Crews that build and repair pipelines must radiograph each girth weld. If the source stands at the pipe's centre, one exposure covers the whole weld on a film wrapped round the outside. People cannot enter these pipes, so the crews need a battery-powered pipeline X-ray crawler. It drives in from an open end, stops under a weld, exposes and returns. The operator marks the weld with a 22 Hz magnetic locator on top of the pipe.

The pipe may be wet, dirty and sloping. Nobody can reach the crawler inside, so it must turn back from water, and a dead one must be winched out. It must not expose without a key, nor without working warnings. Two people load it from a van.

The maker builds industrial inspection equipment. It has ordinary machining, sheet-metal, welding, plastics and electronics shops, and suppliers for castings, mouldings, coatings, gears and X-ray components.

| Subject | Target or limit |
|---|---|
| Production | 120 a year |
| Pipe outside diameter | 273 to 710 mm |
| X-ray output | 200 kV, 3 mA; full circle, 30° wide |
| On-board supply | 110 V; 800 W for exposure |
| Leakage outside the beam, at 1 m | at most 2.5 mGy/h |
| Source from the pipe's axis | at most 15 mm |
| Speed | at least 15 m/min |
| Slope, dry steel | 25° up and down |
| Bend radius | 40 pipe diameters |
| Stop from the locator | within 10 mm |
| One charge | 5 km and 20 exposures of 1 min |
| Duty | exposing half the time at 40 °C |
| Water | noticed by 20 mm above the tyres' contact |
| Winch pull | 700 N |
| Length | at most 2.3 m |
| Mass | at most 105 kg; no single load over 50 kg |

## Design

**What the pipe and the slope ask**

I take a pipe wall of 8 mm at 406 mm and 5 mm at 710 mm. Wheels that touch 115 mm from the middle then have the pipe's centre 157 mm above them in the small pipe and 331 mm in the large one. The source must cover that range.

My mass budget is 85 kg, but the itemised estimate is nearer 93 kg: 54 for the car and 39 for the generator with its support. I size with 93. A slope of 25° asks 93 × 9.81 × sin 25° = 386 N, or 21 N m on wheels of 110 mm.

**Design decisions**

1. **The generator travels ahead of the car.** On top of a deck 100 mm high, a tank of 178 mm would have its axis at 189 mm. That is 32 mm too high in a 406 pipe, and the car would shade the film below. Hung from the nose without wheels, it would tip the car: 39 × 9.81 × 0.70 = 268 N m about the front axle, against 54 × 9.81 × 0.34 = 180. So it gets two wheels of its own and a coupling.

2. **The tyres steer.** Their outer shoulders are cut back to run on the curved wall, which centres the car. A steering axle would add a mechanism that nobody can reach in the pipe.

3. **Each axle has a worm drive.** The hull is 179 mm wide inside. A motor across it, 90 mm long with a 24 mm brake, would leave 65 mm for reducer and bearings. The motor therefore lies lengthwise and turns a 25:1 worm set.
   - Torque: 1.6 × 25 × 0.71 = 28 N m rated per axle, so one axle has the torque for 25°; both drive for the sake of grip. The axles' design load is 30 N m.
   - Speed: 1230 / 25 × π × 0.11 = 17 m/min.
   - Holding: 21 / 25 = 0.84 N m at the motor, even without friction in the worm. Each spring-applied brake holds 2 N m.
   - Bearings: two 7200 B take the worm's thrust and two 6004 carry each axle. The worm's low efficiency is the price of the short layout.

4. **A weight sits in the tail.** The coupling bears ahead of the front axle and unloads the rear wheels, most of all downhill. A steel bar of 100 × 40 × 80 mm, 2.4 kg, counters this.

5. **The hull has two dry bays and a wet well.** One sealed box would need a large lid seal, broken at every battery change. Instead, welded bulkheads shut off a drained well, and two conduits carry the wiring through it. The hull is 304 sheet, with a 2.5 mm tub and a 2 mm deck.

6. **The battery has 34 lithium iron phosphate cells.** They give 34 × 3.2 = 109 V and, at 12 Ah, 1306 Wh. Two rows of 17 fit between the axles. Foam end pads press the rows and take up the cells' tolerances.

7. **The coupling bends two ways and slides on a post.** It sets the generator's axis from 123 to 343 mm. A bronze cross joins two aluminium forks on 12 mm pins. If the generator hangs from the car, it loads the pitch stop with 145 N m. At a lever of 17.5 mm that is 8.3 kN on a pad of 11 × 32 mm, or 24 MPa. A shoulder screw locks the yaw, so that the pushed generator cannot steer up the wall; it comes out for tight bends and loading.

8. **Two legs set the front height.** They slide 190 mm in slotted posts, and 36 mm of leg and yoke always stay in. Wing screws clamp on flats or enter seats every 10 mm. Exchangeable wheels would need a set for each pipe size.

9. **The tank is a pressure vessel.** At 5 bar, the 304 wall of 2 mm, 1.7 mm under its marking grooves, bears 0.5 × 174 / (2 × 1.7) = 26 MPa; 304 yields at about 205. The rear plate is pushed out with 8.8 kN, or 1.5 kN on each of six M6 screws. Welds and end plates must be calculated before release, and each tank pressure-tested.

10. **The shield is lead.** At 200 keV, 4 mm passes about e^(−1.13 × 4) = 1.1%. Steel would need some 39 mm, and there are 17 mm between shield carrier and tank. The sleeves are 4 mm thick near the beam and 2 mm further back, where rays cross at a slant. A gap of 40 mm leaves the 30° fan open, and no strut crosses it.

11. **The anode is air-cooled.** The tube takes 600 W half the time, a mean of 300 W. Fifty-six fins give 0.33 m² in a ducted fan's stream. At an estimated 8 W/K they run 38 K over the air, so 78 °C on average on a 40 °C day. Whether the peak of an exposure stays below the 85 °C switch is still to be worked out. The inverter has an outside sink with its own blower.

12. **The receiver rises to the crown.** A bar with 150 mm of travel and an extension with 200 mm lift its top from 320 to 670 mm.

13. **Exposure needs its own key.** The X-ray contactor and the inverter's interlock get current only through that key, and only while the sounder and both warning lamps draw current. The stop button cuts drives and X-rays and drops the brakes. Water or a low battery sends the crawler back.

**Cables between bodies that move**

- A free loop of seven-pole cable feeds the generator and earths its tank.
- A second loop serves the receiver, with slack for its lift.
- A coiled lead follows the legs to the front water sensor.
- A thin foil cable under the tank feeds fan, switch and sensor across the beam, where a round wire would show on the film.

**Making 120 a year**

- Hull, covers and battery case: laser-cut stainless sheet, bent and TIG welded. This needs no press tools. The holder frames are flat, laser-cut plate.
- Gear cases, housings, forks and post: milled 6061. The gear case's bores run right through, so each is finished in one pass.
- Axles: turned 42CrMo4, with ground bearing seats and seal tracks.
- Tank ends: turned and welded on; the tank is polished afterwards.
- Tyres: 720 a year justify a mould; rubber is vulcanised on turned hubs.
- Separators and foam pads: cut on steel-rule dies.
- Bought: motors, worm sets, brakes, bearings, seals, cells, drivers, inverter, tube, transformer, and lead cut to size.

**Assembly and service**

1. Weld the hull and press in its nuts; the tail weight's nuts go in before the keel covers them.
2. Fit the electrical modules. Build both drives on the bench, lower them in and bolt them to the bulkheads.
3. Add tail weight, seal flanges, axle extensions, control board, covers and wheels.
4. Build the battery and lower it into its well. It lifts out by four handles.
5. Fit post, slider, coupling and receiver.
6. Bolt the tube into the tank. Slide in the rear plate with transformer and shield; a sprung contact meets the cathode as the tank shuts. Add cooler, guards and front support.
7. Join generator and car with one pin and one plug.

**Check against the brief**

| Target | Verdict |
|---|---|
| Pipes 273 to 710 mm | Missed as fitted: 406 to 710. In a 377 pipe the receiver touches, and the front support is 286 mm wide. Smaller pipes need a narrow holder, small wheels and short post and bar, not designed here. This kit must be designed before release for them, with angled plugs for the car, whose middle plug stands 211 mm up, and must hang the generator lower too: with a 6 mm wall, a 273 pipe's centre is √(130.5² − 115²) = 62 mm up and its crown 192, and the coupling stops at 123 |
| 200 kV, 3 mA, 30° | Met by the tube's rating and the shield's opening: 2 × atan(20 / 74.4) = 30.1° |
| 110 V, 800 W | Met: 109 V nominal; 7.3 A against a 16 A fuse |
| Leakage | To be tested on every generator; estimate 1.2 mGy/h. It relies on anode and transformer to shade the ends |
| Source within 15 mm | Met in pipes of 406 to 710 mm: at worst about 10 mm off, in a 710 pipe, where the legs end 14 mm short |
| 15 m/min | Met: 17 |
| 25° slope | Torque met; grip to be tested. It asks about 0.6, and 30° about 0.75, which is the practical end. Nose down at 30° in a 710 pipe the rear wheels keep only an estimated 34 N |
| 40-diameter bends | To be tested; estimated limit 30 in a 710 pipe. Tighter ones need longer axle extensions |
| Stop within 10 mm | To be tested; one motor turn is 13.8 mm, so it must slow down first |
| One charge | To be tested; after the exposures 1039 Wh remain for 4.9 h, or 212 W |
| Half duty at 40 °C | To be tested; estimate 78 °C on average at the anode's cooler. The transformer's heat in its shut tank needs a sum of its own |
| Water by 20 mm | Met: the front sensor's pins hang 14 mm up with the generator level, and the rear one's 18. The rear sensor sits higher, so its pins are 18 mm long; with the front one's 5 mm they would hang 31 mm up, and the keel, at 22, would be wet first |
| 700 N winch pull | 700 / (9 × 2) = 39 MPa at the tow hole; whole crawler to be tested. Missed up a 25° slope: a dead crawler's brakes lock its tyres, which drag with about the 386 N that they need to climb, so it takes 386 + 386 = 772 N. At a grip of 0.9 in a 406 pipe, whose slanting wall the tyres press 195 / 157 = 1.24 times as hard, it takes 386 × 1.24 × 0.9 / 0.6 + 386 = 1104 N, and even on the level 386 / cos 25° × 1.24 × 0.9 / 0.6 = 792 N. Before release the buyer must agree to a winch pull of 1500 N, which puts 83 MPa on the tow hole, and the test must use it |
| 2.3 m | Met: just over 2.0 |
| 105 kg; 50 kg per load | To be weighed; estimates 85 to 93 in all, 42 for the car without cells, 39 for the generator. With its battery the car is 54, over the 50, so the battery must be lifted out and carried as a load of its own |
| 120 a year | Not shown: it means one crawler about every two working days, and the hours of machining, welding and assembly must be set against the shops' capacity |

design.py (build123d, millimetres) builds the pieces and their assembly, and ends with product, the parts list, where each made piece names the folder of its shop programs. Its other words: bodies: what moves as one, the first standing still; joins: how the copies of a body hold; joints: a tree, each at 0 in the pose drawn; stops: copies that meet at the end of a range; couples: gears, screws, belts and cables; rolls: how it runs on the floor; cables: drawn only; order: each copy with the way it comes from, and how far; show: about six seconds of the product at work; along: threaded on before the wire is fixed; yearly: how many are made in a year; spec: the ratings, loads, sizes and flows of such a product; drives: what moves each axis; tools: tool points with their payload. Part 1 of 4:

FILE: design.py
"""Battery-powered pipeline X-ray crawler of the 273 to 710 mm class. x right, y forward from the deck's rear edge, z up from the floor."""

from math import acos, asin, atan2, cos, degrees, hypot, pi, radians, sin, tan

from build123d import *


X, Y, Z = Vector(1, 0, 0), Vector(0, 1, 0), Vector(0, 0, 1)
SIDES = (1, -1)
CUT = Mode.SUBTRACT
PITCH = {3: 0.5, 4: 0.7, 5: 0.8, 6: 1, 8: 1.25, 10: 1.5}  # ISO metric coarse
CLEAR = {3: 3.4, 4: 4.5, 5: 5.5, 6: 6.6, 8: 9}  # ISO 273 medium
SINK, SUNK_HEAD = {4: 9.4, 6: 13.8, 8: 18.4}, {4: 8.96, 6: 13.44, 8: 17.92}  # countersinks, and the heads of ISO 10642
CLINCH = {3: (4.2, 6.3, 1.5), 4: (5.4, 7.9, 2), 5: (6.4, 8.7, 2), 6: (8.7, 11, 4)}  # self-clinching nuts for stainless sheet: hole, body, height

# Hull: two dry bays, and between them a drained well for the battery
car_length, car_width, car_height = 1180, 230, 160
middle_y, wheelbase = 612, 682
rear_axle_y, front_axle_y = middle_y - wheelbase / 2, middle_y + wheelbase / 2
deck_z, deck_t, skirt, corner_clip = 100, 2, 17, 25
notch_x, notch_half, notch_step, notch_top, notch_bottom = 95.5, 40, 108.5, 45, 54  # the tyres clear the plate by 3.7 and the skirt by 5
tow_hole_y, tow_hole_d = 18, 9  # behind the rear wall, so that a shackle closes round the skirt
tub_half, tub_t, tub_z, tub_top = 92, 2.5, 31, deck_z - deck_t
rear_inset, front_inset, front_wall_t = 26, 12, 6
tub_y0, tub_y1 = rear_inset + tub_t, car_length - front_inset - front_wall_t
tub_inner, floor_z = tub_half - tub_t, tub_z + tub_t
keel_z, keel_t, keel_half, keel_slope = 22, 2, 52, 35
bulkhead_t, bulkhead_ear, sump_half, axle_hole_d = 6, 8, 47, 32
conduit_size, conduit_wall, conduit_r, conduit_x, conduit_z = (40, 10), 1.5, 2, 65, 42.5
drain_d, drain_x, drain_gap, keel_drain_at = 8, 75, 550, (-35, 27.5)
guide_x, guide_play, guide_z = 36, 1, 60
# The generator bears on the coupling, ahead of the front axle; a weight in the tail keeps the rear wheels down.
# Nose down at 30 degrees in a 710 pipe they bear 34 N, and lifting them takes a grip of 0.9, so the tyres slip first
weight_size, weight_y, weight_hole_gap, weight_grip = (100, 40, 80), 55, 70, 43

# Covers
cover_t, gasket_t, cover_z = 1.5, 3, deck_z + 2  # the feet stand on the deck and leave the foam two thirds of its thickness
rear_half, rear_shoulder, rear_top, rear_flat, rear_y = 93, 139, 156, 54, (28, 324)
front_half, front_top, front_y = 90, 132, (900, 1150)
rear_tabs, front_tabs, tab_w, tab_h, tab_reach, tab_hole = (52, 318.5), (905.5, 1132), 11, 11, 14, 9
rear_bay, front_bay, battery_bay = (90, 34, 317.5), (86.5, 906.5, 1146), (90, 324.5, 899.5)  # half width, from, to
button_at, button_d = (55, 127), 22
socket_y, battery_socket_x, signal_socket_x, key_at, key_d = 1002, -54, 56, (-43, 948), 19
small_socket, large_socket = (18, 26, 20), (24, 34, 26)  # barrel, square flange, screw spacing
key_fuse_at = (-70, 940)
seal_t, seal_gap = 1, 0.8  # a flat rubber seal under each switch, socket and lamp of the hull, free and squeezed
hatch_at, hatch_size, hatch_gap, hatch_pin, hatch_pin_out = (-4, 252), (88, 102), 0.3, (2.5, 18), 12
hatch_lap, hatch_play, magnet_w = 4, 1.5, 6  # the hatch lies flush on a ledge, and holds by a frame of magnetic rubber in a shut recess
keypad_size, display_size, display_y = (62, 76, 0.8), (48, 24, 6), 18  # a membrane keypad on the recess's floor

# Battery; its lid stays 5 mm from each cover
battery_half, lid_y, battery_y, battery_t, foot_h = 87, (329, 895), (331, 893), 1.5, 16
lid_play = 0.5  # at each side, as at the ends; the screws draw the case's free edges out against the skirts
battery_z, case_half, lid_skirt, lid_screw_y = floor_z + foot_h, battery_half - battery_t - lid_play, 39, 168
case_top, lid_gasket_w = car_height - battery_t - 2, 5  # the lid leaves the foam two thirds of its thickness
gland_at, gland_notch = (-22, 145), 23
cell_size, cell_rows, separator_t, cell_x, cell_y, pole_x, pole_h = (70, 27, 94), 17, 1, 39, 354.5, 25, 3
liner_t, link_t, pad_t, pad_w, pad_r, end_pad_h, end_pad_gap, partition_top = 2, 1.5, 12, 36, 3, 70, 8.5, 140
cell_z, cell_pitch = battery_z + battery_t + liner_t, cell_size[1] + separator_t
cells_mid, cells_long, cells_wide = cell_y + (cell_rows - 1) * cell_pitch / 2, cell_rows * cell_pitch - separator_t, 2 * cell_x + cell_size[0]
row_play, frame_end = 5, 2.5  # at each end of the cell frame: a row may be 5 over or under in all, and only the end pads press it
partition_y = cells_mid + cells_long / 2 + end_pad_gap
bms_at, fuse_at, battery_screw_gap = (-25, 859), (37, 859), 40
handle_y, handle_z, handle_d, handle_span, handle_reach, handle_r, handle_end = 220, 142, 6, 84, 33, 9, 14
lug_t, lug_w, lug_tail, lug_hole, lug_eye = 2, 12, 19, 12, 4.2
lug_y = handle_span / 2 - handle_r - lug_w / 2
handle_sleeve = (5.8, 9, lug_w)  # rubber, squeezed by a quarter in each eye, so a handle stays where it is put
handle_x = battery_half + lug_t + lug_eye
handle_poses = ((1, -1, -14), (1, 1, 0), (-1, 1, 0), (-1, -1, -90))  # side, end, degrees above level

# Wheels. So fitted it serves pipes of 406 to 710 mm, takes 30 degrees up or down on dry steel, and in a 710 pipe bends of 30 diameters.
# Pipes of 273 to 377 mm need the kit's narrow generator holder in place of this front support, which is 286 wide, and its small wheels, short post and short receiver bar;
# these, and the long extensions for tighter bends, are left out
wheel_d, wheel_w, wheel_x, tread_w, tread_drop = 110, 30, 98, 17, 8
axle_z = wheel_d / 2
hub_d, hub_recess_d, hub_web, wheel_pilot_d, wheel_pcd, wheel_flange_d, wheel_flange_t = 80, 62, (11, 19), 34, 48, 60, 6

# Drive, about its axle: y toward the motor
module, teeth, backlash, worm_pd, gear_d, gear_w, gear_hub_d, gear_bore = 2, 25, 0.35, 18, 55, 16, 32, 22
gear_pd, worm_lead, lead_angle, tooth_depth = module * teeth, pi * module, atan2(module, worm_pd), 1.2 * module
worm_z, worm_root = (gear_pd + worm_pd) / 2, worm_pd - 2 * tooth_depth
worm_half, worm_shoulder, worm_end, worm_flat, worm_tap = 14, 23, 57, 4, 11
case_x, case_y, case_z, case_bore = 28, (-45, 40), (-30, 54), 56
axle_bearing, worm_bearing, idler_bearing = (20, 42, 12), (10, 30, 9), (12, 28, 8)  # 6004, 7200 B face to face, 6001
seat_over, seat_under, end_float, worm_float = 0.01, 0.01, 0.1, 0.03  # rings that turn are pressed, on k6 or in M7; rings that stand slide, in H7 or on g6
worm_cover_t, shim_size = 5, (22, 29.8, 0.5)  # DIN 988 shims are picked, in steps of 0.05, to leave the worm 0 to 0.05 of end play
case_end, bearing_end = case_y[0] + worm_cover_t, worm_shoulder + worm_bearing[2]
worm_cover_holes = [(x, z) for x in (-18, 18) for z in (-14, 14)]
housing_ring, spigot_ring, ring_at = (52.5, 2, 52.9, 2.7), (27.5, 1.5, 27.7, 2), 4  # O-rings on the spigots: bore, cord, groove's root and width; the groove's middle from the shoulder
bore_lead, breather_y, breather_washer = 0.8, 16, (8.2, 12, 1)
housing_t, housing_in, housing_y, housing_z, housing_boss = 12, 20, 33, (-29.5, 31), (38, 10)
housing_holes = [(y, z) for y in (-26, 26) for z in (-22, 24)]
bulkhead_holes = [(x, z) for x in (-22, 22) for z in (-14, 33)]
bell_holes = [(x, z) for x in (-21, 21) for z in (-15, 15)]
tray_holes = [(x, y) for y in (-25, 70) for x in (-20, 20)]
bell_neck_y, motor_y, bell_half, bell_neck_h, bell_bore, bell_seat_y, coupling_y, grub_y = 66, 78, 40, 20, 34, 68, (43, 73), 50
motor_half, motor_length, motor_pilot_d, motor_pcd, motor_flange_t, brake_length, brake_pcd = 40, 90, 70, 90, 8, 24, 60
axle_half, axle_step, axle_end_d, collar_d = 86, 62, 16, 26
gear_key, end_key = (6, 22, 4.5), (5, 20, 74)  # DIN 6885 A: width, length, middle along the axle
sleeve_d, extension_length = 25, 52
seal_flange_d, seal_flange_t, seal_flange_holes, axle_tube_bore = 58, 6, 23, 26.5
axle_seal, sleeve_seal, worm_seal = (20, 30, 5), (25, 32, 4), (10, 22, 4)
axle_tube = tub_half - case_x - housing_t - 0.3
well_y = (rear_axle_y - case_y[0] + bulkhead_t, front_axle_y + case_y[0] - bulkhead_t)

# Electrics
module_z, module_h, module_holes_z = 69, 54, (50, 76)
rear_driver_y, converter_y, front_driver_y, inverter_y, module_hole_gap = 167, 167, 1075, 1076, 90
contactor_at, contactor_hole_gap, contactor_h, terminal_x, terminal_h = (72, 62), 24, 44, 7, 8
bay_fan_size, bay_fan_t, bay_fan_holes, bay_fan_in, bay_fan_gap = 35, 10, 29, 22, 5
sensor_y, sensor_z, sensor_hole_gap, sensor_drop, sensor_t = 88, 58, 28, 11, 10
rear_pins, front_pins = 18, 5  # the rear sensor sits higher; its pins end 18 above the floor, and the front one's 14
warning_x, warning_z = 55, 58  # sounder and X-ray lamp, left and right in the front wall
xray_key_at, earth_at, earth_washer = (95, 62), (1008, 60), (4.3, 8, 0.8)  # in the tub's right wall
tray_size, tray_y, tray_t, tray_z, standoff_h = (104, 160), 45, 2, worm_z + bell_half, 8
board_size, board_holes, board_t = (100, 140), [(x, y) for x in (-44, 44) for y in (-63, 63)], 1.6
side_plugs = {"rear water sensor": (-1, -50), "converter": (-1, -30), "battery": (-1, -16), "inverter": (-1, 5), "front brake": (-1, 25), "sounder": (-1, 45),  # side, y on the board
              "X-ray key": (1, -48), "rear driver": (1, -27), "front lamp": (1, -11), "front driver": (1, 5), "receiver": (1, 25), "generator": (1, 45)}
rear_plugs = {"X-ray contactor": -28, "rear brake": -10, "stop button": 10, "drive contactor": 28}  # x on the board
panel_plug_x = 16  # at its front edge

# Inverter's cooler, outside the shut bay and under the deck's rim. Sink and inverter clamp the tub's wall between them, in thermal paste.
# 0.035 m2 of blown fins shed 1 W/K and the bay 0.5: a rise of 25 K at the mean loss of 32 W, and of 48 K if it never rested
sink_z, sink_y, sink_base, sink_depth, sink_fin = sum(module_holes_z) / 2, (-60, 27), 3, 18, 1.2  # y from the inverter's middle
sink_fins = [s * z for s in SIDES for z in (2, 6, 10, 16, 20, 24)]  # the screws pass in the two wider lanes
sink_holes = [(z - sink_z, y) for y in (-module_hole_gap / 2, 0) for z in module_holes_z]
blower_size, blower_inlet, blower_holes, blower_lead = 50, 34, [(x, y) for x in (-14, 14) for y in (-19, 19)], 21
blower_y, shroud_t, shroud_slot, shroud_pitch = sink_y[1] + blower_size / 2 + 0.5, 1.5, (30, 5), 7

# Upright, receiver and coupling
post_half, post_y, post_z = 11, (1192, 1216), (20, 302)
foot_half, foot_y, foot_top, mill_r = 26, (car_length - front_inset, 1202), 80, 8.5
post_holes = [(x, z) for x in (-18, 18) for z in (38, 70)]
slider_size, slider_neck, slider_length, slide_play = (16, 7), (10, 3.5), 44, 0.2  # a T-nut, which draws the yaw fork's tail against the post
slot_lip, slot_depth, stop_z, stop_head = 4, 12, (25.5, 296.5), 7  # the heads of two screws end the post's T-slot
slot_floor = post_y[1] - slot_depth
tick_size, tick_pitch = (4, 1, 0.3), 10  # a scale on the post's front, read at the tail's end
bar_w, bar_t, bar_wall, bar_r, bar_z, bar_travel = 18, 10, 1.8, 1, (stop_z[0] + 2, 275), 150  # at its lowest the bar stands on the lower stop screw
bar_y, bar_hole_d, bar_hole_top, bar_pitch, lock_z = post_y[0] - bar_t, 5, 243, 8, 202
rod_w, rod_t, rod_top, rod_travel, rod_pitch, rod_hole_d = 14, 6, 312, 200, 40, 4.2  # the extension in the bar
rod_y, rod_lock_z = bar_y + (bar_t - rod_t) / 2, 268
clamp_half, clamp_y, clamp_z, clamp_tab, clamp_tab_z = 19, (1174, 1204), (194, 210), 14, 175
clamp_screws, clamp_screw_y = ((clamp_half, 200), (clamp_tab, 181)), 1198  # x of the seat, z
lock_length, lock_head = 12, (13, 6)
hitch_z, yaw_y, pitch_y, yaw_limit, pitch_limit, pitch_pose = 203, 1246, 1284, 35, 25, -7
pin_d, fork_span, fork_half, fork_nose, fork_floor = 12, 52, 24, 12, 12
tail_drop, tail_t, ear_r = 94, 19, 8
yaw_fork_holes, pitch_fork_holes = (-84, -59), [(x, z) for x in (-10, 10) for z in (-18, 18)]
yaw_lock_at, yaw_lock_d, yaw_lock_length, yaw_lock_thread = (-16, 4.5), 8, 45, 11  # ISO 7379 shoulder screw, through the upper ear and the cross
slider_z = hitch_z - tail_drop
lift_range = (stop_z[0] + stop_head / 2 - slider_z, stop_z[1] - stop_head / 2 - slider_z - slider_length)
cross_w, cross_nose, cross_lead, stop_pad, wing_back, wing_root = 32, 11, (2, 4), (12, 23), 9, 8.5
hitch_clip = (10, 20, 1.2)  # DIN 6799: groove, outside, thickness
receiver_z, receiver_length, receiver_size, receiver_corner, receiver_wall = 296, 100, (50, 42), (10, 7), 2.5
receiver_y = rod_y - receiver_size[0] / 2
receiver_seam_z, receiver_seam = 12, (1, 0.5)
port_d, receiver_ports = 7.6, [(y, z) for y in (-17, 17) for z in (-13.5, 13.5)]
receiver_panel_x, receiver_panel_z, receiver_board, receiver_board_z, receiver_wires_y = 35, 2, (receiver_length - 0.6, 46.6), -8.5, -8
panel_pad, rod_pad = (5, (-5.5, 13.5)), (6, (-6, 13.5))  # walls thickened for their threads: thickness, extent
cap_t, cap_lap, cap_proud = 18, 3, 3
receiver_holes_z = (-2.5, 7.5)

# Generator, along its axis from the rear guard's outer face
generator_length, generator_start = 635, 34
frame_t, frame_bar, frame_spine, rear_frame, front_frame = 10, 22, 28, (170, 132), (178, 178)
guard_t, guard_rim, guard_boss, guard_edge, guard_waist, rear_guard, front_guard_d = 14, 12, 11, 4, 10, (174, 132), 182
strut_d, strut_pcd, rear_strut_gaps, stud = 12, 160, (104, 86), 9
plate_at, plate_t, plate_spigot, tank_mouth, flange_pcd, flange_bolts = 70, 14, 10, 150, 166, 6
collar_r, collar_bore, collar_lip, collar_sink, plate_d = 12, 148, 9, (11.5, 8), 156  # the tank's rounded end is a collar that clamps the plate's rim
tank_d, tank_t, tank_at, window_at = 178, 2, (108, 511), (432, 478)
anode_at, anode_t, anode_bore, anode_pcd, tube_flange_d = 508, 16, 50, 76, 96
seam_gap = 0.5  # degrees, at the welded seam of a rolled sleeve
cowl_at, cowl_t, vent_at, vent_d, vents, cowl_screw_at, cowl_screw_angle = (515, 600), 1, 545, 8, 36, 520, 20
vent_slot = (36, 11)  # the vents underneath are slots
head_socket_at, gauge_at = (-45, -6), (24, 50)
valve_at, feed_at = (0, -30), (0, -57)
tank_spigot = tank_d - 2 * tank_t - 0.5
face_cord, face_groove, tube_seal_d = 2, (2.5, 1.5), 86  # O-rings under the socket and the tube's flange: cord, groove's width and depth
port_washer, feed_washer = (10.2, 14, 1), (12.2, 16, 1.5)  # copper, DIN 7603 A

# Inside the tank: a shield on a rolled aluminium sleeve leaves only the beam's 30 degrees open, and a sprung contact meets the cathode as the tank is shut
# The shield is of lead to EN 12659, bought cut to size; its sleeves are dressed round by hand, and their seams burnt shut through the full thickness.
# The tube's anode and flange shut the front ring's bore, and the transformer shades the rear disc's holes and rim
focal_spot, beam_angle = sum(window_at) / 2, 30
carrier_d, carrier_t, carrier_at, carrier_screw_at, carrier_screw_angle = 140, 2, (plate_at + plate_t + plate_spigot, anode_at - 2), 99, 65
carrier_seat, plate_step, anode_ring = carrier_d - 2 * carrier_t - 0.4, 10, (124, 8)
shield_t, thin_shield_t, shield_at, doubler_at, glue_gap = 4, 2, 106, 320, 0.2  # behind the doubler the rays pass the thin sheet at a slant, over 4 mm
shield_ring_t = 12  # seen from the focal spot, the front ring laps the front sleeve's end
shield_grommet = (14, 18)  # bore and seat, for the socket's leads
beam_half_w = round((carrier_d / 2 + shield_t) * tan(radians(beam_angle / 2)))
transformer_at, transformer_h, transformer_pcd, transformer_leg, transformer_base = carrier_at[0] + plate_step, 150, 114, (14, 16), (130, 5)
cathode_at, cathode_socket = 280, (10.2, 14, 22)  # bore, depth, funnel
plunger_d, plunger_foot, plunger_foot_z, contact_size = 10, 22, (4, 15), (32, 18)
contact_float = 2.5  # sideways, each way: fits add up to 0.9, and 0.3 degrees of weld tilt to 1.2 more

# Cooler: 0.34 m2 of ducted fins, bonded into a hub, shed about 8 W/K, a rise of 38 K at the mean of 300 W
radiator_at, radiator_d, radiator_core, stem_seat, radiator_recess, thermostat_x = (533, 591), 173, 72, 38, (56, 12), 18
fin_places, fin_t, fin_root, fin_groove, fan_stud = 64, 1.5, 32, 1.7, 6
fan_size, fan_t, fan_holes, fan_gap, fan_plate_t, fan_wire_at, grommet_d = 120, 25, 105, 3, 1.5, (12, 80), 5

# Front support, about the generator's axis. The posts stand on the axle; the generator rises out of them on two legs, which the wing screws hold at every height
leg_x, leg_d, pipe_d, pipe_wall, pipe_top, wing_drop = 36, 20, 26.9, 4, 118, 14
pipe_bore, pipe_length, pipe_slot, leg_ahead, leg_travel = 20.3, 226, 12, 18, 190  # reamed after welding; 36 mm of leg and yoke stay in each post
yoke_t, yoke_half, yoke_neck, yoke_r, yoke_hole_gap, yoke_sink = 16, 18, 9, 3.2, 20, (15, 5)  # the yoke's necks run in the posts' slots
leg_v, leg_length, yoke_w = generator_start + generator_length + frame_t + leg_ahead, pipe_length - yoke_t, pipe_top - pipe_length
leg_flat, detent_d, detent_depth, detent_pitch = 8.5, 6.5, 2, 10  # the wing screws clamp on a flat, or go on into its seats
boss_d, boss_h, boss_hole, boss_spigot, wing_thread = 12, 8, 9, 2.5, 16
beam_half, beam_t, beam_r, beam_z, beam_tail, wheel_trail, stub_holes = 97, 6, 9, (-32, 23), 23, 25, 16.5
beam_v, beam_web = leg_v - wheel_trail, wheel_trail + pipe_d / 2 + beam_t
beam_w = (axle_z - hitch_z - beam_v * sin(radians(pitch_pose))) / cos(radians(pitch_pose))
idler_x, idler_length = 113, 22
nose_sensor_z, junction_size, junction_z = -14, (42, 34, 24), 46  # the front water sensor is on the beam, and its socket between the posts
junction_holes = [(x, -72) for x in (-10, 10)]
coil_r, coil_pitch, coil_turns, coil_at = 9.5, 3.2, 12.25, (leg_v + 20, 2)  # its coiled lead stretches with the legs


# ---------------------------------------------------------------- features
def place(point, z=Z, x=None):
    return Location(Plane(origin=point, z_dir=z, x_dir=x))


def around(pcd, count, start=0):
    return [(pcd / 2 * cos(radians(start + 360 * k / count)), pcd / 2 * sin(radians(start + 360 * k / count))) for k in range(count)]


def oblong(wide, high):
    return [(x * wide / 2, y * high / 2) for x in SIDES for y in SIDES]


def square(side):
    return oblong(side, side)


def span(middle, length):
    return (middle - length / 2, middle + length / 2)


def block(x, y, z, mode=Mode.ADD):
    with Locations((sum(x) / 2, sum(y) / 2, sum(z) / 2)):
        Box(abs(x[1] - x[0]), abs(y[1] - y[0]), abs(z[1] - z[0]), mode=mode)


def rods(points, way, d, length, mode=Mode.ADD):
    with Locations(*[place(p, way) for p in points]):
        Cylinder(d / 2, length, align=(Align.CENTER, Align.CENTER, Align.MIN), mode=mode)


def holes(points, way, d, depth):
    rods(points, way, d, depth, CUT)


def tapped(points, way, d, depth):
    """Blind threads, with the core drilled two pitches deeper."""
    holes(points, way, d, depth)
    holes(points, way, d - PITCH[d], depth + 2 * PITCH[d])


def sunk(points, way, d, head):
    """90 degree countersinks."""
    with Locations(*[place(p, way) for p in points]):
        Cone(head / 2, d / 2, (head - d) / 2, align=(Align.CENTER, Align.CENTER, Align.MIN), mode=CUT)


def profile(plane, corners):
    """A polygon; a third number rounds that corner."""
    with BuildSketch(plane) as sketch:
        Polygon(*[c[:2] for c in corners], align=None)
        for u, v, radius in (c for c in corners if len(c) > 2):
            fillet(sketch.vertices().sort_by_distance((u, v, 0))[0], radius)
    return sketch.sketch


def prism(way, corners, ends, mode=Mode.ADD):
    """A section in (y, z), (x, z) or (x, y), extruded along X, Y or Z."""
    plane = Plane.YZ.offset(min(ends)) if way == X else Plane.XZ.offset(-min(ends)) if way == Y else Plane.XY.offset(min(ends))
    extrude(profile(plane, corners), abs(ends[1] - ends[0]), dir=way, mode=mode)


def chamfered(corners):
    """A section in (diameter, z); a third number chamfers that corner."""
    points, section = [Vector(c[0] / 2, c[1]) for c in corners], []
    for k, (p, c) in enumerate(zip(points, corners)):
        section += [p + (q - p).normalized() * c[2] for q in (points[k - 1], points[(k + 1) % len(points)])] if len(c) > 2 else [p]
    return [(2 * p.X, p.Y) for p in section]


def turned(corners, mode=Mode.ADD):
    revolve(profile(Plane.XZ, [(d / 2, z) for d, z in chamfered(corners)]), Axis.Z, mode=mode)


def rectangle(u, v, radius=None):
    return [(a, b, radius) if radius else (a, b) for a, b in ((u[0], v[0]), (u[1], v[0]), (u[1], v[1]), (u[0], v[1]))]


def both(half):
    """The right half of a symmetric outline, from the bottom up, and its mirror image."""
    return half + [(-c[0], *c[1:]) for c in reversed(half)]


def hexagon(flats):
    return around(flats / cos(radians(30)), 6)


def folded(path, t, radius=None):
    """The section of a sheet that lies to the left of path, bent at that inner radius, or at one thickness."""
    points, inner = [Vector(*p) for p in path], radius or t
    normals = [Z.cross((b - a).normalized()) for a, b in zip(points, points[1:])]
    near, far = [], []
    for p, n, m in zip(points, normals[:1] + normals, normals + normals[-1:]):
        q, turn = p + (n + m) * (t / (1 + n.dot(m))), n.cross(m).Z
        radii = [(), ()] if abs(turn) < 1e-9 else [(inner + t,), (inner,)] if turn > 0 else [(inner,), (inner + t,)]
        near.append((p.X, p.Y, *radii[0]))
        far.append((q.X, q.Y, *radii[1]))
    return near + far[::-1]


def slot(plane, length, width):
    with BuildSketch(plane) as sketch:
        SlotOverall(length, width)
    return sketch.sketch


# ---------------------------------------------------------------- hull
keel_run = (tub_z - keel_z - keel_t * cos(radians(keel_slope))) / tan(radians(keel_slope))
wall_modules = [(1, rear_driver_y), (-1, converter_y), (1, front_driver_y), (-1, inverter_y)]  # side, y
sink_screws = [(-tub_half, inverter_y + y, sink_z + z) for z, y in sink_holes]
module_screws = [p for s, y in wall_modules for dy in span(0, module_hole_gap) for z in module_holes_z if (p := (s * tub_half, y + dy, z)) not in sink_screws]
blower_lead_at, weight_screws = (-tub_half, inverter_y + blower_y + blower_lead, sink_z), [(x, weight_y) for x in span(0, weight_hole_gap)]
contactor_screws = [(s * contactor_at[0], y, tub_z) for s in SIDES for y in span(contactor_at[1], contactor_hole_gap)]
wall_nuts = [(s * tub_inner, y + dy, axle_z) for y in (rear_axle_y, front_axle_y) for s in SIDES for dy in span(0, 2 * seal_flange_holes)]
wall_nuts += [(-tub_inner, y, sensor_z - sensor_drop) for y in span(sensor_y, sensor_hole_gap)]
conduit_section = lambda x, z, grow: rectangle(span(x, conduit_size[0] + 2 * grow), span(z, conduit_size[1] + 2 * grow), conduit_r + grow)
cover_screws = [(s * (half + tab_hole), y) for half, tabs in ((rear_half, rear_tabs), (front_half, front_tabs)) for s in SIDES for y in tabs]


def make_tub():
    with BuildPart() as tub:
        prism(Y, folded([(-tub_half, tub_top), (-tub_half, tub_z), (tub_half, tub_z), (tub_half, tub_top)], tub_t), (tub_y0, tub_y1))
        for y, wall, way in ((rear_axle_y, well_y[0], -1), (front_axle_y, well_y[1], 1)):  # the gear cases dip into the keel, and notches place the bulkheads
            prism(Z, rectangle(span(0, 2 * sump_half), (wall, y + way * (case_y[1] + 2)), 2), (tub_z, floor_z), CUT)
            block(span(0, 2 * tub_half), span(wall + way * bulkhead_t / 2, bulkhead_t + 0.2), (tub_top - bulkhead_ear, tub_top), CUT)
            holes([(-tub_half, y, axle_z)], X, axle_hole_d, 2 * tub_half)
        for s in SIDES:
            holes([p for p in module_screws + sink_screws if p[0] * s > 0], X * -s, CLEAR[4], tub_t)
            holes([p for p in wall_nuts if p[0] * s > 0], X * s, CLINCH[4][0], tub_t)
        holes(contactor_screws, Z, CLEAR[4], tub_t)
        holes([(s * drain_x, y, tub_z) for s in SIDES for y in span(middle_y, drain_gap)], Z, drain_d, tub_t)
        holes([(-tub_half, sensor_y, sensor_z)], X, 6, tub_t)
        holes([blower_lead_at], X, grommet_d, tub_t)
        holes([(tub_inner, *xray_key_at)], X, key_d + 0.3, tub_t)
        holes([(tub_inner, *earth_at)], X, 4, tub_t)
        holes([(x, y, tub_z) for x, y in weight_screws], Z, CLINCH[6][0], tub_t)
    return tub.part


def make_keel():
    edge = (keel_half + keel_run, keel_z + keel_run * tan(radians(keel_slope)))
    with BuildPart() as keel:
        prism(Y, folded([(-edge[0], edge[1]), (-keel_half, keel_z), (keel_half, keel_z), edge], keel_t), (tub_y0, tub_y1))
    return keel.part


wall_outline = both([(keel_half, keel_z, 2 * keel_t), (keel_half + (tub_z - keel_z) / tan(radians(keel_slope)), tub_z, 3), (tub_half, tub_z, 2 * tub_t), (tub_half, tub_top)])


def make_rear_wall():
    with BuildPart() as wall:
        prism(Y, wall_outline, (0, tub_t))
    return wall.part


def make_front_wall():
    with BuildPart() as wall:
        prism(Y, wall_outline, (0, front_wall_t))
        holes([(x, 0, z) for x, z in post_holes], Y, 6, front_wall_t)
        holes([(s * warning_x, 0, warning_z) for s in SIDES], Y, button_d + 0.3, front_wall_t)  # for the lamp and the sounder
        holes([(keel_drain_at[0], 0, keel_drain_at[1])], Y, 5, front_wall_t)
    return wall.part


def make_bulkhead():  # welded all round; a tongue in the tub's floor and two ears in its walls set it square
    low, high, tongue = floor_z - axle_z, tub_top - axle_z, sump_half - 2
    ends = (case_y[0] - bulkhead_t, case_y[0])
    with BuildPart() as bulkhead:
        prism(Y, both([(tongue, low - tub_t), (tongue, low), (tub_inner, low, tub_t), (tub_inner, high - bulkhead_ear), (tub_half, high - bulkhead_ear), (tub_half, high)]), ends)
        for s in SIDES:
            prism(Y, conduit_section(s * conduit_x, conduit_z - axle_z, 0.1), ends, CUT)
        holes([(x, case_y[0], z) for x, z in bulkhead_holes], -Y, CLEAR[6], bulkhead_t)
        sunk([(x, ends[0], z) for x, z in bulkhead_holes], Y, CLEAR[6], SINK[6])
    return bulkhead.part


conduit_length = well_y[1] - well_y[0] + 2 * bulkhead_t


def make_conduit():  # takes the sleeved harness through the well
    with BuildPart() as conduit:
        prism(Z, conduit_section(0, 0, 0), span(0, conduit_length))
        prism(Z, conduit_section(0, 0, -conduit_wall), span(0, conduit_length), CUT)
    return conduit.part


def make_battery_guide():  # a ramp from the deck's edge to the battery's seat
    seat, edge = battery_y[0] - guide_play - well_y[0], battery_bay[1] - well_y[0]
    with BuildPart() as guide:
        prism(X, [(0, floor_z), (seat, floor_z), (seat, guide_z), (edge, tub_top), (0, tub_top)], span(0, bulkhead_t))
    return guide.part


def make_tail_weight():
    wide, long, high = weight_size
    tops = [(x, 0, high) for x in span(0, weight_hole_gap)]
    with BuildPart() as weight:
        block(span(0, wide), span(0, long), (0, high))
        holes(tops, -Z, CLEAR[6], high)
        holes(tops, -Z, 11, high - weight_grip)
    return weight.part


def make_deck():
    bend, half = 2 * deck_t, car_width / 2
    clip = corner_clip - bend * (1 - tan(radians(22.5)))
    flat = both([(half - corner_clip - bend * tan(radians(22.5)), bend), (half - bend, bend + clip), (half - bend, car_length - bend - clip), (half - corner_clip - bend * tan(radians(22.5)), car_length - bend)])
    with BuildPart() as deck:
        prism(Z, flat, (tub_top, deck_z))
        for a, b in zip(flat, flat[1:] + flat[:1]):  # a skirt on each of the eight edges
            along = Vector(*b) - Vector(*a)
            edge = Plane(origin=(*b, deck_z), x_dir=along.cross(Z), z_dir=-along)
            extrude(profile(edge, folded([(bend, -skirt), (bend, 0), (-1, 0)], deck_t)), along.length, dir=-along)
            extrude(profile(edge.offset(-0.6), rectangle((deck_t, bend), (-skirt, -bend - 0.5))), along.length + 1.2, dir=-along)
        for y in (rear_axle_y, front_axle_y):
            notch = [(y + u, z) for u, z in both([(notch_bottom, deck_z - skirt), (notch_top, deck_z - bend - 1), (notch_top, deck_z)])]
            for s in SIDES:
                block((s * notch_x, s * half), span(y, 2 * notch_half), (tub_top, deck_z), CUT)
                prism(X, notch, (s * notch_step, s * half), CUT)
        for bay_half, y0, y1 in (rear_bay, battery_bay, front_bay):
            prism(Z, rectangle(span(0, 2 * bay_half), (y0, y1), 1.5), (tub_top, deck_z), CUT)
        holes([(0, tow_hole_y, deck_z)], -Z, tow_hole_d, deck_t)
        holes([(x, y, deck_z) for x, y in cover_screws], -Z, CLINCH[5][0], deck_t)
    return deck.part


# ---------------------------------------------------------------- covers
rear_section = [(rear_half, cover_z), (rear_half, rear_shoulder), (rear_flat, rear_top)]
front_section = [(front_half, cover_z), (front_half, front_top)]


def hood(section, ends):
    prism(Y, folded(both(section), cover_t), (ends[0] + cover_t, ends[1] - cover_t))


def make_cover_foot():
    with BuildPart() as foot:
        prism(Y, folded([(0, tab_h), (0, 0), (tab_reach, 0)], cover_t), span(0, tab_w))
        holes([(tab_hole, 0, 0)], Z, CLEAR[5], cover_t)
    return foot.part


def end_plate(section):
    prism(Y, both(section[:1] + [(*c, 2 * cover_t) for c in section[1:]]), (0, cover_t))


def hatch_outline(inset, middle=(0, 0)):
    return rectangle(*[span(m, side - 2 * inset) for m, side in zip(middle, hatch_size)], 2)


def make_rear_cover():
    with BuildPart() as cover:
        hood(rear_section, rear_y)
        prism(Z, hatch_outline(-hatch_gap, hatch_at), (rear_top - cover_t, rear_top), CUT)
    return cover.part


def make_hatch():
    with BuildPart() as hatch:
        prism(Z, hatch_outline(0), (0, cover_t))
    return hatch.part


def make_hatch_pin():
    with BuildPart() as pin:  # it stands out over the cover's slope, where a finger lifts it
        rods([(0, 0, 0)], Z, *hatch_pin)
    return pin.part


def make_hatch_frame():  # the hatch's ledge, welded all round under the opening
    with BuildPart() as frame:
        prism(Z, hatch_outline(-hatch_lap), (0, cover_t))
        prism(Z, hatch_outline(hatch_lap), (0, cover_t), CUT)
    return frame.part


def make_hatch_floor():  # ferritic, for the magnet; welded all round under the frame
    with BuildPart() as floor:
        prism(Z, hatch_outline(0), (0, cover_t))
        prism(Z, rectangle(span(0, display_size[0] + 0.6), span(display_y, display_size[1] + 0.6), 2), (0, cover_t), CUT)
    return floor.part


def make_button_plate():
    with BuildPart() as plate:
        end_plate(rear_section)
        holes([(button_at[0], 0, button_at[1])], Y, button_d + 0.3, cover_t)
    return plate.part


def make_rear_cover_end():
    with BuildPart() as plate:
        end_plate(rear_section)
    return plate.part


socket_screws = [(x + u, socket_y + v, front_top) for x, size in ((battery_socket_x, small_socket), (0, large_socket)) for u, v in square(size[2])]


def make_front_cover():
    with BuildPart() as cover:
        hood(front_section, front_y)
        for x, y, d in ((battery_socket_x, socket_y, small_socket[0]), (0, socket_y, large_socket[0]), (signal_socket_x, socket_y, 12), (*key_at, key_d), (*key_fuse_at, 12)):
            holes([(x, y, front_top)], -Z, d + 0.3, cover_t)
        holes(socket_screws, -Z, CLINCH[3][0], cover_t)
    return cover.part


def make_front_cover_end():
    with BuildPart() as plate:
        end_plate(front_section)
    return plate.part


def gasket(half, ends, tabs, bay):
    prism(Z, rectangle(span(0, 2 * half + 4), (ends[0] - 0.5, ends[1] + 0.5), 1), (0, gasket_t))
    for s in SIDES:
        for y in tabs:
            block((s * half, s * (half + tab_reach)), span(y, tab_w + 5), (0, gasket_t), CUT)
    prism(Z, rectangle(span(0, 2 * bay[0]), bay[1:], 1.5), (0, gasket_t), CUT)


def make_rear_gasket():
    with BuildPart() as part:
        gasket(rear_half, rear_y, rear_tabs, rear_bay)
    return part.part


def make_front_gasket():
    with BuildPart() as part:
        gasket(front_half, front_y, front_tabs, front_bay)
    return part.part


# ---------------------------------------------------------------- battery
lid_ys = span(middle_y, 2 * lid_screw_y)
side_screw_ys, side_screw_z = [*lid_ys, *[middle_y + e * handle_y + k * lug_y for e in SIDES for k in SIDES]], handle_z - lug_hole
battery_screws = [(x, y + dy, battery_z) for x, y in (bms_at, fuse_at) for dy in span(0, battery_screw_gap)]


def make_battery_case():
    with BuildPart() as case:
        prism(Y, folded([(-case_half, case_top), (-case_half, battery_z), (case_half, battery_z), (case_half, case_top)], battery_t), (battery_y[0] + battery_t, battery_y[1] - battery_t))
        holes([(-case_half, y, side_screw_z) for y in side_screw_ys], X, CLINCH[5][0], 2 * case_half)
        holes(battery_screws, Z, CLEAR[4], battery_t)
    return case.part


battery_end = both([(case_half, battery_z, 2 * battery_t), (case_half, case_top)])


def make_battery_rear():
    with BuildPart() as plate:
        prism(Y, battery_end, (0, battery_t))
    return plate.part


def make_battery_front():
    with BuildPart() as plate:
        prism(Y, battery_end, (0, battery_t))
        holes([(gland_at[0], 0, gland_at[1])], Y, 16.3, battery_t)  # gland M16
    return plate.part


def make_battery_partition():  # the cells are pressed between this and the rear end
    half = case_half - battery_t
    with BuildPart() as plate:
        prism(Y, both([(half, battery_z + battery_t, battery_t), (half, partition_top)]), (0, battery_t))
    return plate.part


def make_battery_lid():
    with BuildPart() as lid:
        prism(Y, folded(both([(battery_half, car_height - lid_skirt), (battery_half, car_height)]), battery_t), (lid_y[0] + battery_t, lid_y[1] - battery_t))
        holes([(-battery_half, y, side_screw_z) for y in side_screw_ys], X, CLEAR[5], 2 * battery_half)
    return lid.part


lid_end = both([(battery_half, car_height - lid_skirt), (battery_half, car_height, 2 * battery_t)])


def make_lid_rear():
    with BuildPart() as plate:
        prism(Y, lid_end, (0, battery_t))
    return plate.part


def make_lid_front():
    with BuildPart() as plate:
        prism(Y, lid_end, (0, battery_t))
        holes([(gland_at[0], 0, gland_at[1])], Y, gland_notch, battery_t)
        block(span(gland_at[0], gland_notch), (0, battery_t), (car_height - lid_skirt, gland_at[1]), CUT)
    return plate.part


def make_lid_gasket():
    with BuildPart() as part:
        for inset, mode in ((0, Mode.ADD), (lid_gasket_w, CUT)):
            prism(Z, rectangle((inset - case_half, case_half - inset), (battery_y[0] + inset, battery_y[1] - inset), 1), (0, gasket_t), mode)
    return part.part


liner_outline, frame_outline = (rectangle(span(0, cells_wide + 12), span(0, cells_long + more), 3) for more in (7, 2 * (row_play + frame_end)))
pad_outline = rectangle(span(0, pad_w), span(0, cells_long), pad_r)
end_pad_outline = rectangle(span(0, end_pad_h), span(0, cells_wide), pad_r)
separator_outline = rectangle(span(0, cell_size[2] - liner_t), span(0, cells_wide), pad_r)


def make_cell_liner():
    with BuildPart() as liner:
        prism(Z, liner_outline, (0, liner_t))
    return liner.part


def make_cell_frame():
    with BuildPart() as frame:
        prism(Z, frame_outline, (0, liner_t))
        for s in SIDES:
            prism(Z, rectangle(span(s * cell_x, cell_size[0] + 0.8), span(0, cells_long + 2 * row_play), 1), (0, liner_t), CUT)
    return frame.part


def make_cell_pad():
    with BuildPart() as pad:
        prism(Z, pad_outline, (0, pad_t))
    return pad.part


def make_end_pad():
    with BuildPart() as pad:
        prism(Z, end_pad_outline, (0, pad_t))
    return pad.part


def make_cell_separator():  # clamped in the stack, between the end pads
    with BuildPart() as separator:
        prism(Z, separator_outline, (0, separator_t))
    return separator.part


def make_cell_link():
    with BuildPart() as link:
        prism(Z, rectangle(span(0, cell_pitch + 12), span(0, 12), 3), (0, link_t))
        holes([(x, 0, 0) for x in span(0, cell_pitch)], Z, CLEAR[4], link_t)
    return link.part


handle_path = [(0, -(handle_span / 2 - handle_r - handle_end)), (0, -handle_span / 2), (handle_reach, -handle_span / 2)]


def make_handle():
    with BuildPart() as handle:
        with BuildLine() as path:
            FilletPolyline(*handle_path, *[(x, -y) for x, y in reversed(handle_path)], radius=handle_r)
        with BuildSketch(Plane(origin=handle_path[0], z_dir=-Y)):
            Circle(handle_d / 2)
        sweep(path=path.line)
    return handle.part


def make_handle_lug():
    with BuildPart() as lug:
        with BuildSketch(Plane.XZ):
            Circle(lug_eye + lug_t)
            Circle(lug_eye, mode=CUT)
            Rectangle(lug_tail, lug_tail, align=Align.MAX, mode=CUT)
            with Locations((-lug_eye, 0)):
                Rectangle(lug_t, lug_tail, align=Align.MAX)
        extrude(amount=lug_w / 2, both=True)
        holes([(-lug_eye, 0, -lug_hole)], -X, CLEAR[5], lug_t)
    return lug.part


# ---------------------------------------------------------------- drive, filled up to the worm with synthetic fluid grease through the breather's hole
def make_gear_case():
    with BuildPart() as case:
        block((-case_x, case_x), (case_end, case_y[1]), case_z)
        holes([(-case_x, 0, 0)], X, case_bore, 2 * case_x)
        holes([(0, case_y[1], worm_z)], -Y, worm_bearing[1], case_y[1] - case_end)  # H7 right through, for two 7200 B
        for s in SIDES:
            sunk([(s * case_x, 0, 0)], X * -s, case_bore, case_bore + 2 * bore_lead)
            tapped([(s * case_x, y, z) for y, z in housing_holes], X * -s, 5, 10)
        for y, way in ((case_y[1], -Y), (case_end, Y)):
            sunk([(0, y, worm_z)], way, worm_bearing[1], worm_bearing[1] + 2 * bore_lead)
        tapped([(x, case_end, z) for x, z in bulkhead_holes], Y, 6, 11)
        tapped([(x, case_end, worm_z + z) for x, z in worm_cover_holes], Y, 4, 8.5)
        holes([(0, breather_y, case_z[1])], -Z, 8, case_z[1] - worm_z)  # M8 x 1
        tapped([(x, case_y[1], worm_z + z) for x, z in bell_holes], -Y, 5, 9)
        tapped([(x, y, case_z[1]) for x, y in tray_holes[:2]], -Z, 4, 10)
    return case.part


def ring_groove(ring, shoulder, way):
    """An O-ring's groove round a spigot that stands on shoulder and points along way."""
    _, cord, root, width = ring
    with BuildSketch(Plane(origin=Vector(shoulder) + way * ring_at, z_dir=way)) as groove:
        Circle(root / 2 + cord)
        Circle(root / 2, mode=CUT)
    extrude(groove.sketch, width / 2, both=True, mode=CUT)


cover_nose = -bearing_end - shim_size[2]


def make_worm_cover():  # its own four screws hold it on the bench; in the car it is clamped between case and bulkhead as well
    screw_heads = [(x, case_y[0], worm_z + z) for x, z in worm_cover_holes]
    with BuildPart() as cover:
        prism(Y, rectangle((-case_x, case_x), case_z, 2), (case_y[0], case_end))
        rods([(0, case_end, worm_z)], Y, worm_bearing[1] - 0.03, cover_nose - case_end)
        chamfer(cover.edges().sort_by(Axis.Y)[-1], 0.5)
        ring_groove(spigot_ring, (0, case_end, worm_z), Y)
        holes([(0, cover_nose, worm_z)], -Y, 20, 5)
        holes([(x, case_y[0], z) for x, z in bulkhead_holes], Y, CLEAR[6], worm_cover_t)
        holes(screw_heads, Y, CLEAR[4], worm_cover_t)
        sunk(screw_heads, Y, CLEAR[4], SINK[4])
    return cover.part


def make_bearing_housing():
    spigot, top = case_x - housing_in, housing_t + housing_boss[1]
    with BuildPart() as housing:
        prism(Z, rectangle((-housing_y, housing_y), housing_z, 6), (0, housing_t))
        turned([(0, -spigot), (case_bore - 0.03, -spigot, 0.5), (case_bore - 0.03, 0), (0, 0)])
        ring_groove(housing_ring, (0, 0, 0), -Z)
        rods([(0, 0, housing_t)], Z, *housing_boss)
        holes([(0, 0, -spigot)], Z, axle_bearing[1], axle_bearing[2] + end_float)  # H7 for a 6004
        sunk([(0, 0, -spigot)], Z, axle_bearing[1], axle_bearing[1] + 1)
        holes([(0, 0, top)], -Z, axle_seal[1], housing_boss[1] + axle_seal[2])  # for the seal, and for the seal flange's tube
        sunk([(0, 0, top)], -Z, axle_seal[1], axle_seal[1] + 1)
        holes([(0, 0, 0)], Z, 28, housing_t)
        holes([(y, z, 0) for y, z in housing_holes], Z, CLEAR[5], housing_t)
    return housing.part


def keyway(d, key, middle):
    """Sunk 0.6 of the key's height into the +X side of a shaft."""
    extrude(slot(Plane(origin=(d / 2 - 0.6 * key[0], 0, middle), x_dir=Z, z_dir=X), key[1], key[0]), key[0], mode=CUT)

def make_axle():
    d, seat, end, out = axle_bearing[0], gear_bore - 0.03, axle_end_d - 0.03, housing_in + axle_bearing[2] + 1
    outer = [(d + seat_over, out), (d - 0.04, out + 0.5), (d - 0.04, axle_step, 0.5), (end, axle_step), (end, axle_half, 0.5), (0, axle_half)]
    with BuildPart() as axle:
        turned([(c[0], -c[1], *c[2:]) for c in reversed(outer)] + [(d + seat_over, -housing_in), (collar_d, -housing_in, 0.3), (collar_d, -gear_w / 2, 0.3), (seat, -gear_w / 2), (seat, housing_in - 2.5, 0.5), (d + seat_over, housing_in - 2.5)] + outer)
        keyway(gear_bore, gear_key, gear_key[2])
        for s in SIDES:
            keyway(axle_end_d, end_key, s * end_key[2])
            tapped([(0, 0, s * axle_half)], Z * -s, 6, 18)
            sunk([(0, 0, s * axle_half)], Z * -s, 6, 7.5)
    return axle.part


gear_keyway, end_keyway = gear_bore / 2 + 2.8, axle_end_d / 2 + 2.3


def tooth_gap():
    """An involute gap of 20 degrees, curved round the worm and set at its lead angle."""
    pressure, root, out = radians(20), gear_pd / 2 - tooth_depth, gear_d / 2 + 0.5
    base, involute = gear_pd / 2 * cos(pressure), lambda a: tan(a) - a
    half = lambda r: (worm_lead / 2 + backlash) / gear_pd - involute(pressure) + involute(acos(min(1, base / r)))
    flank = [(r * cos(half(r)), r * sin(half(r))) for r in (root, gear_pd / 2, out)]
    with BuildSketch() as section:
        with BuildLine():
            for s in SIDES:
                ThreePointArc(*[(x, s * y) for x, y in flank])
            for x, y in (flank[0], flank[-1]):
                Line((x, -y), (x, y))
        make_face()
    return revolve(section.sketch, Axis((gear_pd / 2 + worm_pd, 0, 0), Y)).rotate(Axis.X, -degrees(lead_angle))


def make_worm_wheel():  # throated and hobbed to match its worm, on which it bears along a line; the flanks are drawn as arcs
    gap = tooth_gap()
    with BuildPart() as wheel:
        turned([(gear_bore, -gear_w / 2, 0.5), (gear_d, -gear_w / 2), (gear_d, gear_w / 2), (gear_hub_d, gear_w / 2), (gear_hub_d, housing_in - 2, 0.5), (gear_bore, housing_in - 2, 0.5)])
        Torus(worm_z, worm_pd / 2 - module, mode=CUT)
        with PolarLocations(0, teeth, 180 / teeth):
            add(gap, mode=CUT)
        block((0, gear_keyway), span(0, gear_key[0]), (-gear_w, housing_in), CUT)
    return wheel.part


worm_tail = 0.5 - bearing_end


def make_worm():  # the near bearing is pressed on; the far one is a push fit, clamped by an end screw, so the worm screws out and leaves it behind
    d, tip, out, flank = worm_bearing[0], worm_pd + 2 * module, bearing_end, tan(radians(20))
    root, deep = worm_root / 2, (tip - worm_root) / 2
    narrow = worm_lead / 4 - tooth_depth * flank
    wide = narrow + (deep + 0.3) * flank
    groove = sweep(profile(Plane.XZ, [(root, -narrow), (root + deep + 0.3, -wide), (root + deep + 0.3, wide), (root, narrow)]), Helix(worm_lead, worm_lead, root), is_frenet=True)
    neck = worm_root - 0.2
    with BuildPart() as worm:
        turned([(0, worm_tail), (d - seat_under, worm_tail, 0.5), (d - seat_under, -worm_shoulder), (neck, -worm_shoulder), (neck, -worm_half), (tip, 2 - worm_half), (tip, worm_half - 2),
                (neck, worm_half), (neck, worm_shoulder), (d + seat_over, worm_shoulder), (d + seat_over, out), (d - 0.03, out + 0.5), (d - 0.03, worm_end, 0.5), (0, worm_end)])
        for turn in range(-3, 3):
            add(groove.moved(Pos(0, 0, turn * worm_lead)), mode=CUT)
        block((-worm_flat - 2, -worm_flat), (-6, 6), (coupling_y[0] + 1, worm_end), CUT)
        holes([(0, 0, worm_tail)], Z, 5, worm_tap)
    return worm.part


def make_motor_flange():
    with BuildPart() as bell:
        prism(Y, rectangle((-bell_half, bell_half), (-bell_half, bell_half), 8), (bell_neck_y, motor_y))
        prism(Y, rectangle((-case_x, case_x), (-bell_neck_h, bell_neck_h), 3), (case_y[1], bell_neck_y))
        rods([(0, case_y[1], 0)], -Y, worm_bearing[1] - 0.03, case_y[1] - bearing_end - worm_float)
        chamfer(bell.edges().sort_by(Axis.Y)[0], 0.5)
        ring_groove(spigot_ring, (0, case_y[1], 0), -Y)
        holes([(0, motor_y, 0)], -Y, motor_pilot_d, 3.5)  # pilot and bolt circle of an 80 mm motor flange
        sunk([(0, motor_y, 0)], -Y, motor_pilot_d, motor_pilot_d + 1)
        holes([(0, motor_y, 0)], -Y, bell_bore, motor_y - coupling_y[0] + 1)
        holes([(0, motor_y, 0)], -Y, worm_seal[1], motor_y)
        holes([(x, motor_y, z) for x, z in around(motor_pcd, 4, 45)], -Y, 6, motor_y - bell_neck_y)
        holes([(x, motor_y, z) for x, z in bell_holes], -Y, CLEAR[5], motor_y - case_y[1])
        holes([(x, motor_y, z) for x, z in bell_holes], -Y, 9.5, motor_y - bell_seat_y)
        holes([(0, grub_y, bell_neck_h)], -Z, 6, bell_neck_h)
        tapped([(x, y, bell_half) for x, y in tray_holes[2:]], -Z, 4, 8)
    return bell.part


def make_axle_extension():
    flange = wheel_x + hub_web[0] - axle_step
    with BuildPart() as extension:
        turned([(axle_end_d, 0, 0.5), (sleeve_d, 0, 1), (sleeve_d, flange - wheel_flange_t), (wheel_flange_d, flange - wheel_flange_t, 0.5), (wheel_flange_d, flange, 0.5),
                (wheel_pilot_d - 0.05, flange), (wheel_pilot_d - 0.05, extension_length, 0.5), (axle_end_d, extension_length, 0.5)])
        block((0, end_keyway), span(0, end_key[0]), (0, extension_length), CUT)
        holes([(x, y, flange) for x, y in around(wheel_pcd, 4, 45)], -Z, 5, wheel_flange_t)
    return extension.part


def make_seal_flange():
    """Its tube is piloted in the bearing housing, which centres the seal and shuts the turning sleeve off from the bay."""
    pilot, seat = axle_seal[1] - 0.04, seal_flange_t - sleeve_seal[2]
    with BuildPart() as flange:
        turned([(axle_tube_bore, -axle_tube), (pilot, -axle_tube, 0.5), (pilot, 0), (seal_flange_d, 0), (seal_flange_d, seal_flange_t, 0.5), (sleeve_seal[1], seal_flange_t, 0.3), (sleeve_seal[1], seat), (axle_tube_bore, seat)])
        holes([(0, s * seal_flange_holes, 0) for s in SIDES], Z, 6, seal_flange_t)  # these and the tub's hole leave 1 mm each way for the weldment
    return flange.part


def make_wheel_hub():
    a, b = hub_web
    with BuildPart() as hub:
        turned([(hub_recess_d, 0, 0.5), (hub_d, 0), (hub_d, wheel_w), (hub_recess_d, wheel_w, 1), (hub_recess_d, b), (wheel_pilot_d, b, 0.5), (wheel_pilot_d, a, 0.5), (hub_recess_d, a)])
        holes([(x, y, a) for x, y in around(wheel_pcd, 4, 45)], Z, CLEAR[5], b - a)
    return hub.part


def make_tyre():
    with BuildPart() as tyre:  # the outer shoulder is cut back to run on the pipe's wall
        revolve(profile(Plane.XZ, [(hub_d / 2, 0), (wheel_d / 2, 0), (wheel_d / 2, tread_w, 6), (wheel_d / 2 - tread_drop, wheel_w, 2), (hub_d / 2, wheel_w)]), Axis.Z)
    return tyre.part


def make_tray():
    with BuildPart() as tray:
        prism(Z, rectangle(span(0, tray_size[0]), span(0, tray_size[1]), 5), (0, tray_t))
        holes([(x, y - tray_y, 0) for x, y in tray_holes], Z, CLEAR[4], tray_t)
        holes([(x, y, 0) for x, y in board_holes], Z, 4.2, tray_t)  # for clinch standoffs M3
    return tray.part


def make_control_board():
    with BuildPart() as board:
        block(span(0, board_size[0]), span(0, board_size[1]), (0, board_t))
        holes([(x, y, 0) for x, y in board_holes], Z, 3.2, board_t)
    return board.part


sink_half = max(sink_fins) + sink_fin / 2


def sink_section():
    with BuildSketch() as section:
        add(profile(Plane.XY, rectangle((0, sink_base), (-sink_half, sink_half))))
        with Locations(*[(sink_depth / 2, z) for z in sink_fins]):
            Rectangle(sink_depth, sink_fin)
        fillet([v for v in section.vertices() if v.X > 1 and (v.X > sink_base + 1 or abs(v.Y) < sink_half - 0.1)], 0.4)
    return section.sketch


def make_inverter_sink():  # x is up, z away from the wall
    with BuildPart() as sink:
        extrude(Plane.ZX.offset(sink_y[0]) * sink_section(), sink_y[1] - sink_y[0], dir=Y)
        holes([(x, y, 0) for x, y in sink_holes], Z, CLEAR[4], sink_depth)
    return sink.part


def make_sink_shroud():  # keeps the air between the fins, and carries the blower behind its slots
    with BuildPart() as shroud:
        prism(Z, rectangle(span(0, blower_size), (sink_y[0], blower_y + blower_size / 2), 3), (0, shroud_t))
        with BuildSketch(Plane(origin=(0, blower_y, 0))):
            with GridLocations(shroud_pitch, 0, 5, 1):
                SlotOverall(*shroud_slot, rotation=90)
        extrude(amount=shroud_t, mode=CUT)
        holes([(x, y, 0) for x, y in sink_holes], Z, CLEAR[4], shroud_t)
        holes([(x, blower_y + y, 0) for x, y in blower_holes], Z, CLEAR[3], shroud_t)
    return shroud.part


# ---------------------------------------------------------------- upright, receiver and coupling
ticks_z = [slider_z + z for z in range(round(lift_range[0]), round(lift_range[1]) + 1, tick_pitch)]
post_outline = both([(foot_half, post_z[0]), (foot_half, foot_top), (post_half, foot_top, mill_r), (post_half, post_z[1])])


def make_post():
    long, wide, deep = tick_size
    with BuildPart() as post:
        prism(Y, post_outline, foot_y)
        block((-post_half, post_half), post_y, post_z)
        block((-foot_half, foot_half), (foot_y[0], post_y[0]), (foot_top, post_z[1]), CUT)
        block(span(0, bar_w + 2 * slide_play), (foot_y[0], post_y[0]), post_z, CUT)
        block(span(0, slider_size[0] + slide_play), (slot_floor, post_y[1] - slot_lip), post_z, CUT)
        block(span(0, slider_neck[0] + slide_play), (slot_floor, post_y[1]), post_z, CUT)
        holes([(x, foot_y[0], z) for x, z in post_holes], Y, CLEAR[6], foot_y[1] - foot_y[0])
        holes([(0, post_y[0], z) for z in stop_z], Y, 4, slot_floor - post_y[0])
        holes([(-post_half, clamp_screw_y, z) for _, z in clamp_screws], X, 5, 2 * post_half)
        with BuildSketch(Plane.XZ.offset(-post_y[1])):
            with Locations(*[(post_half, z) for z in ticks_z]):
                SlotOverall(2 * long, wide)
        extrude(amount=deep, mode=CUT)
    return post.part


clamp_outline = both([(clamp_tab, clamp_tab_z), (clamp_tab, clamp_z[0], 4.5), (clamp_half, clamp_z[0]), (clamp_half, clamp_z[1])])
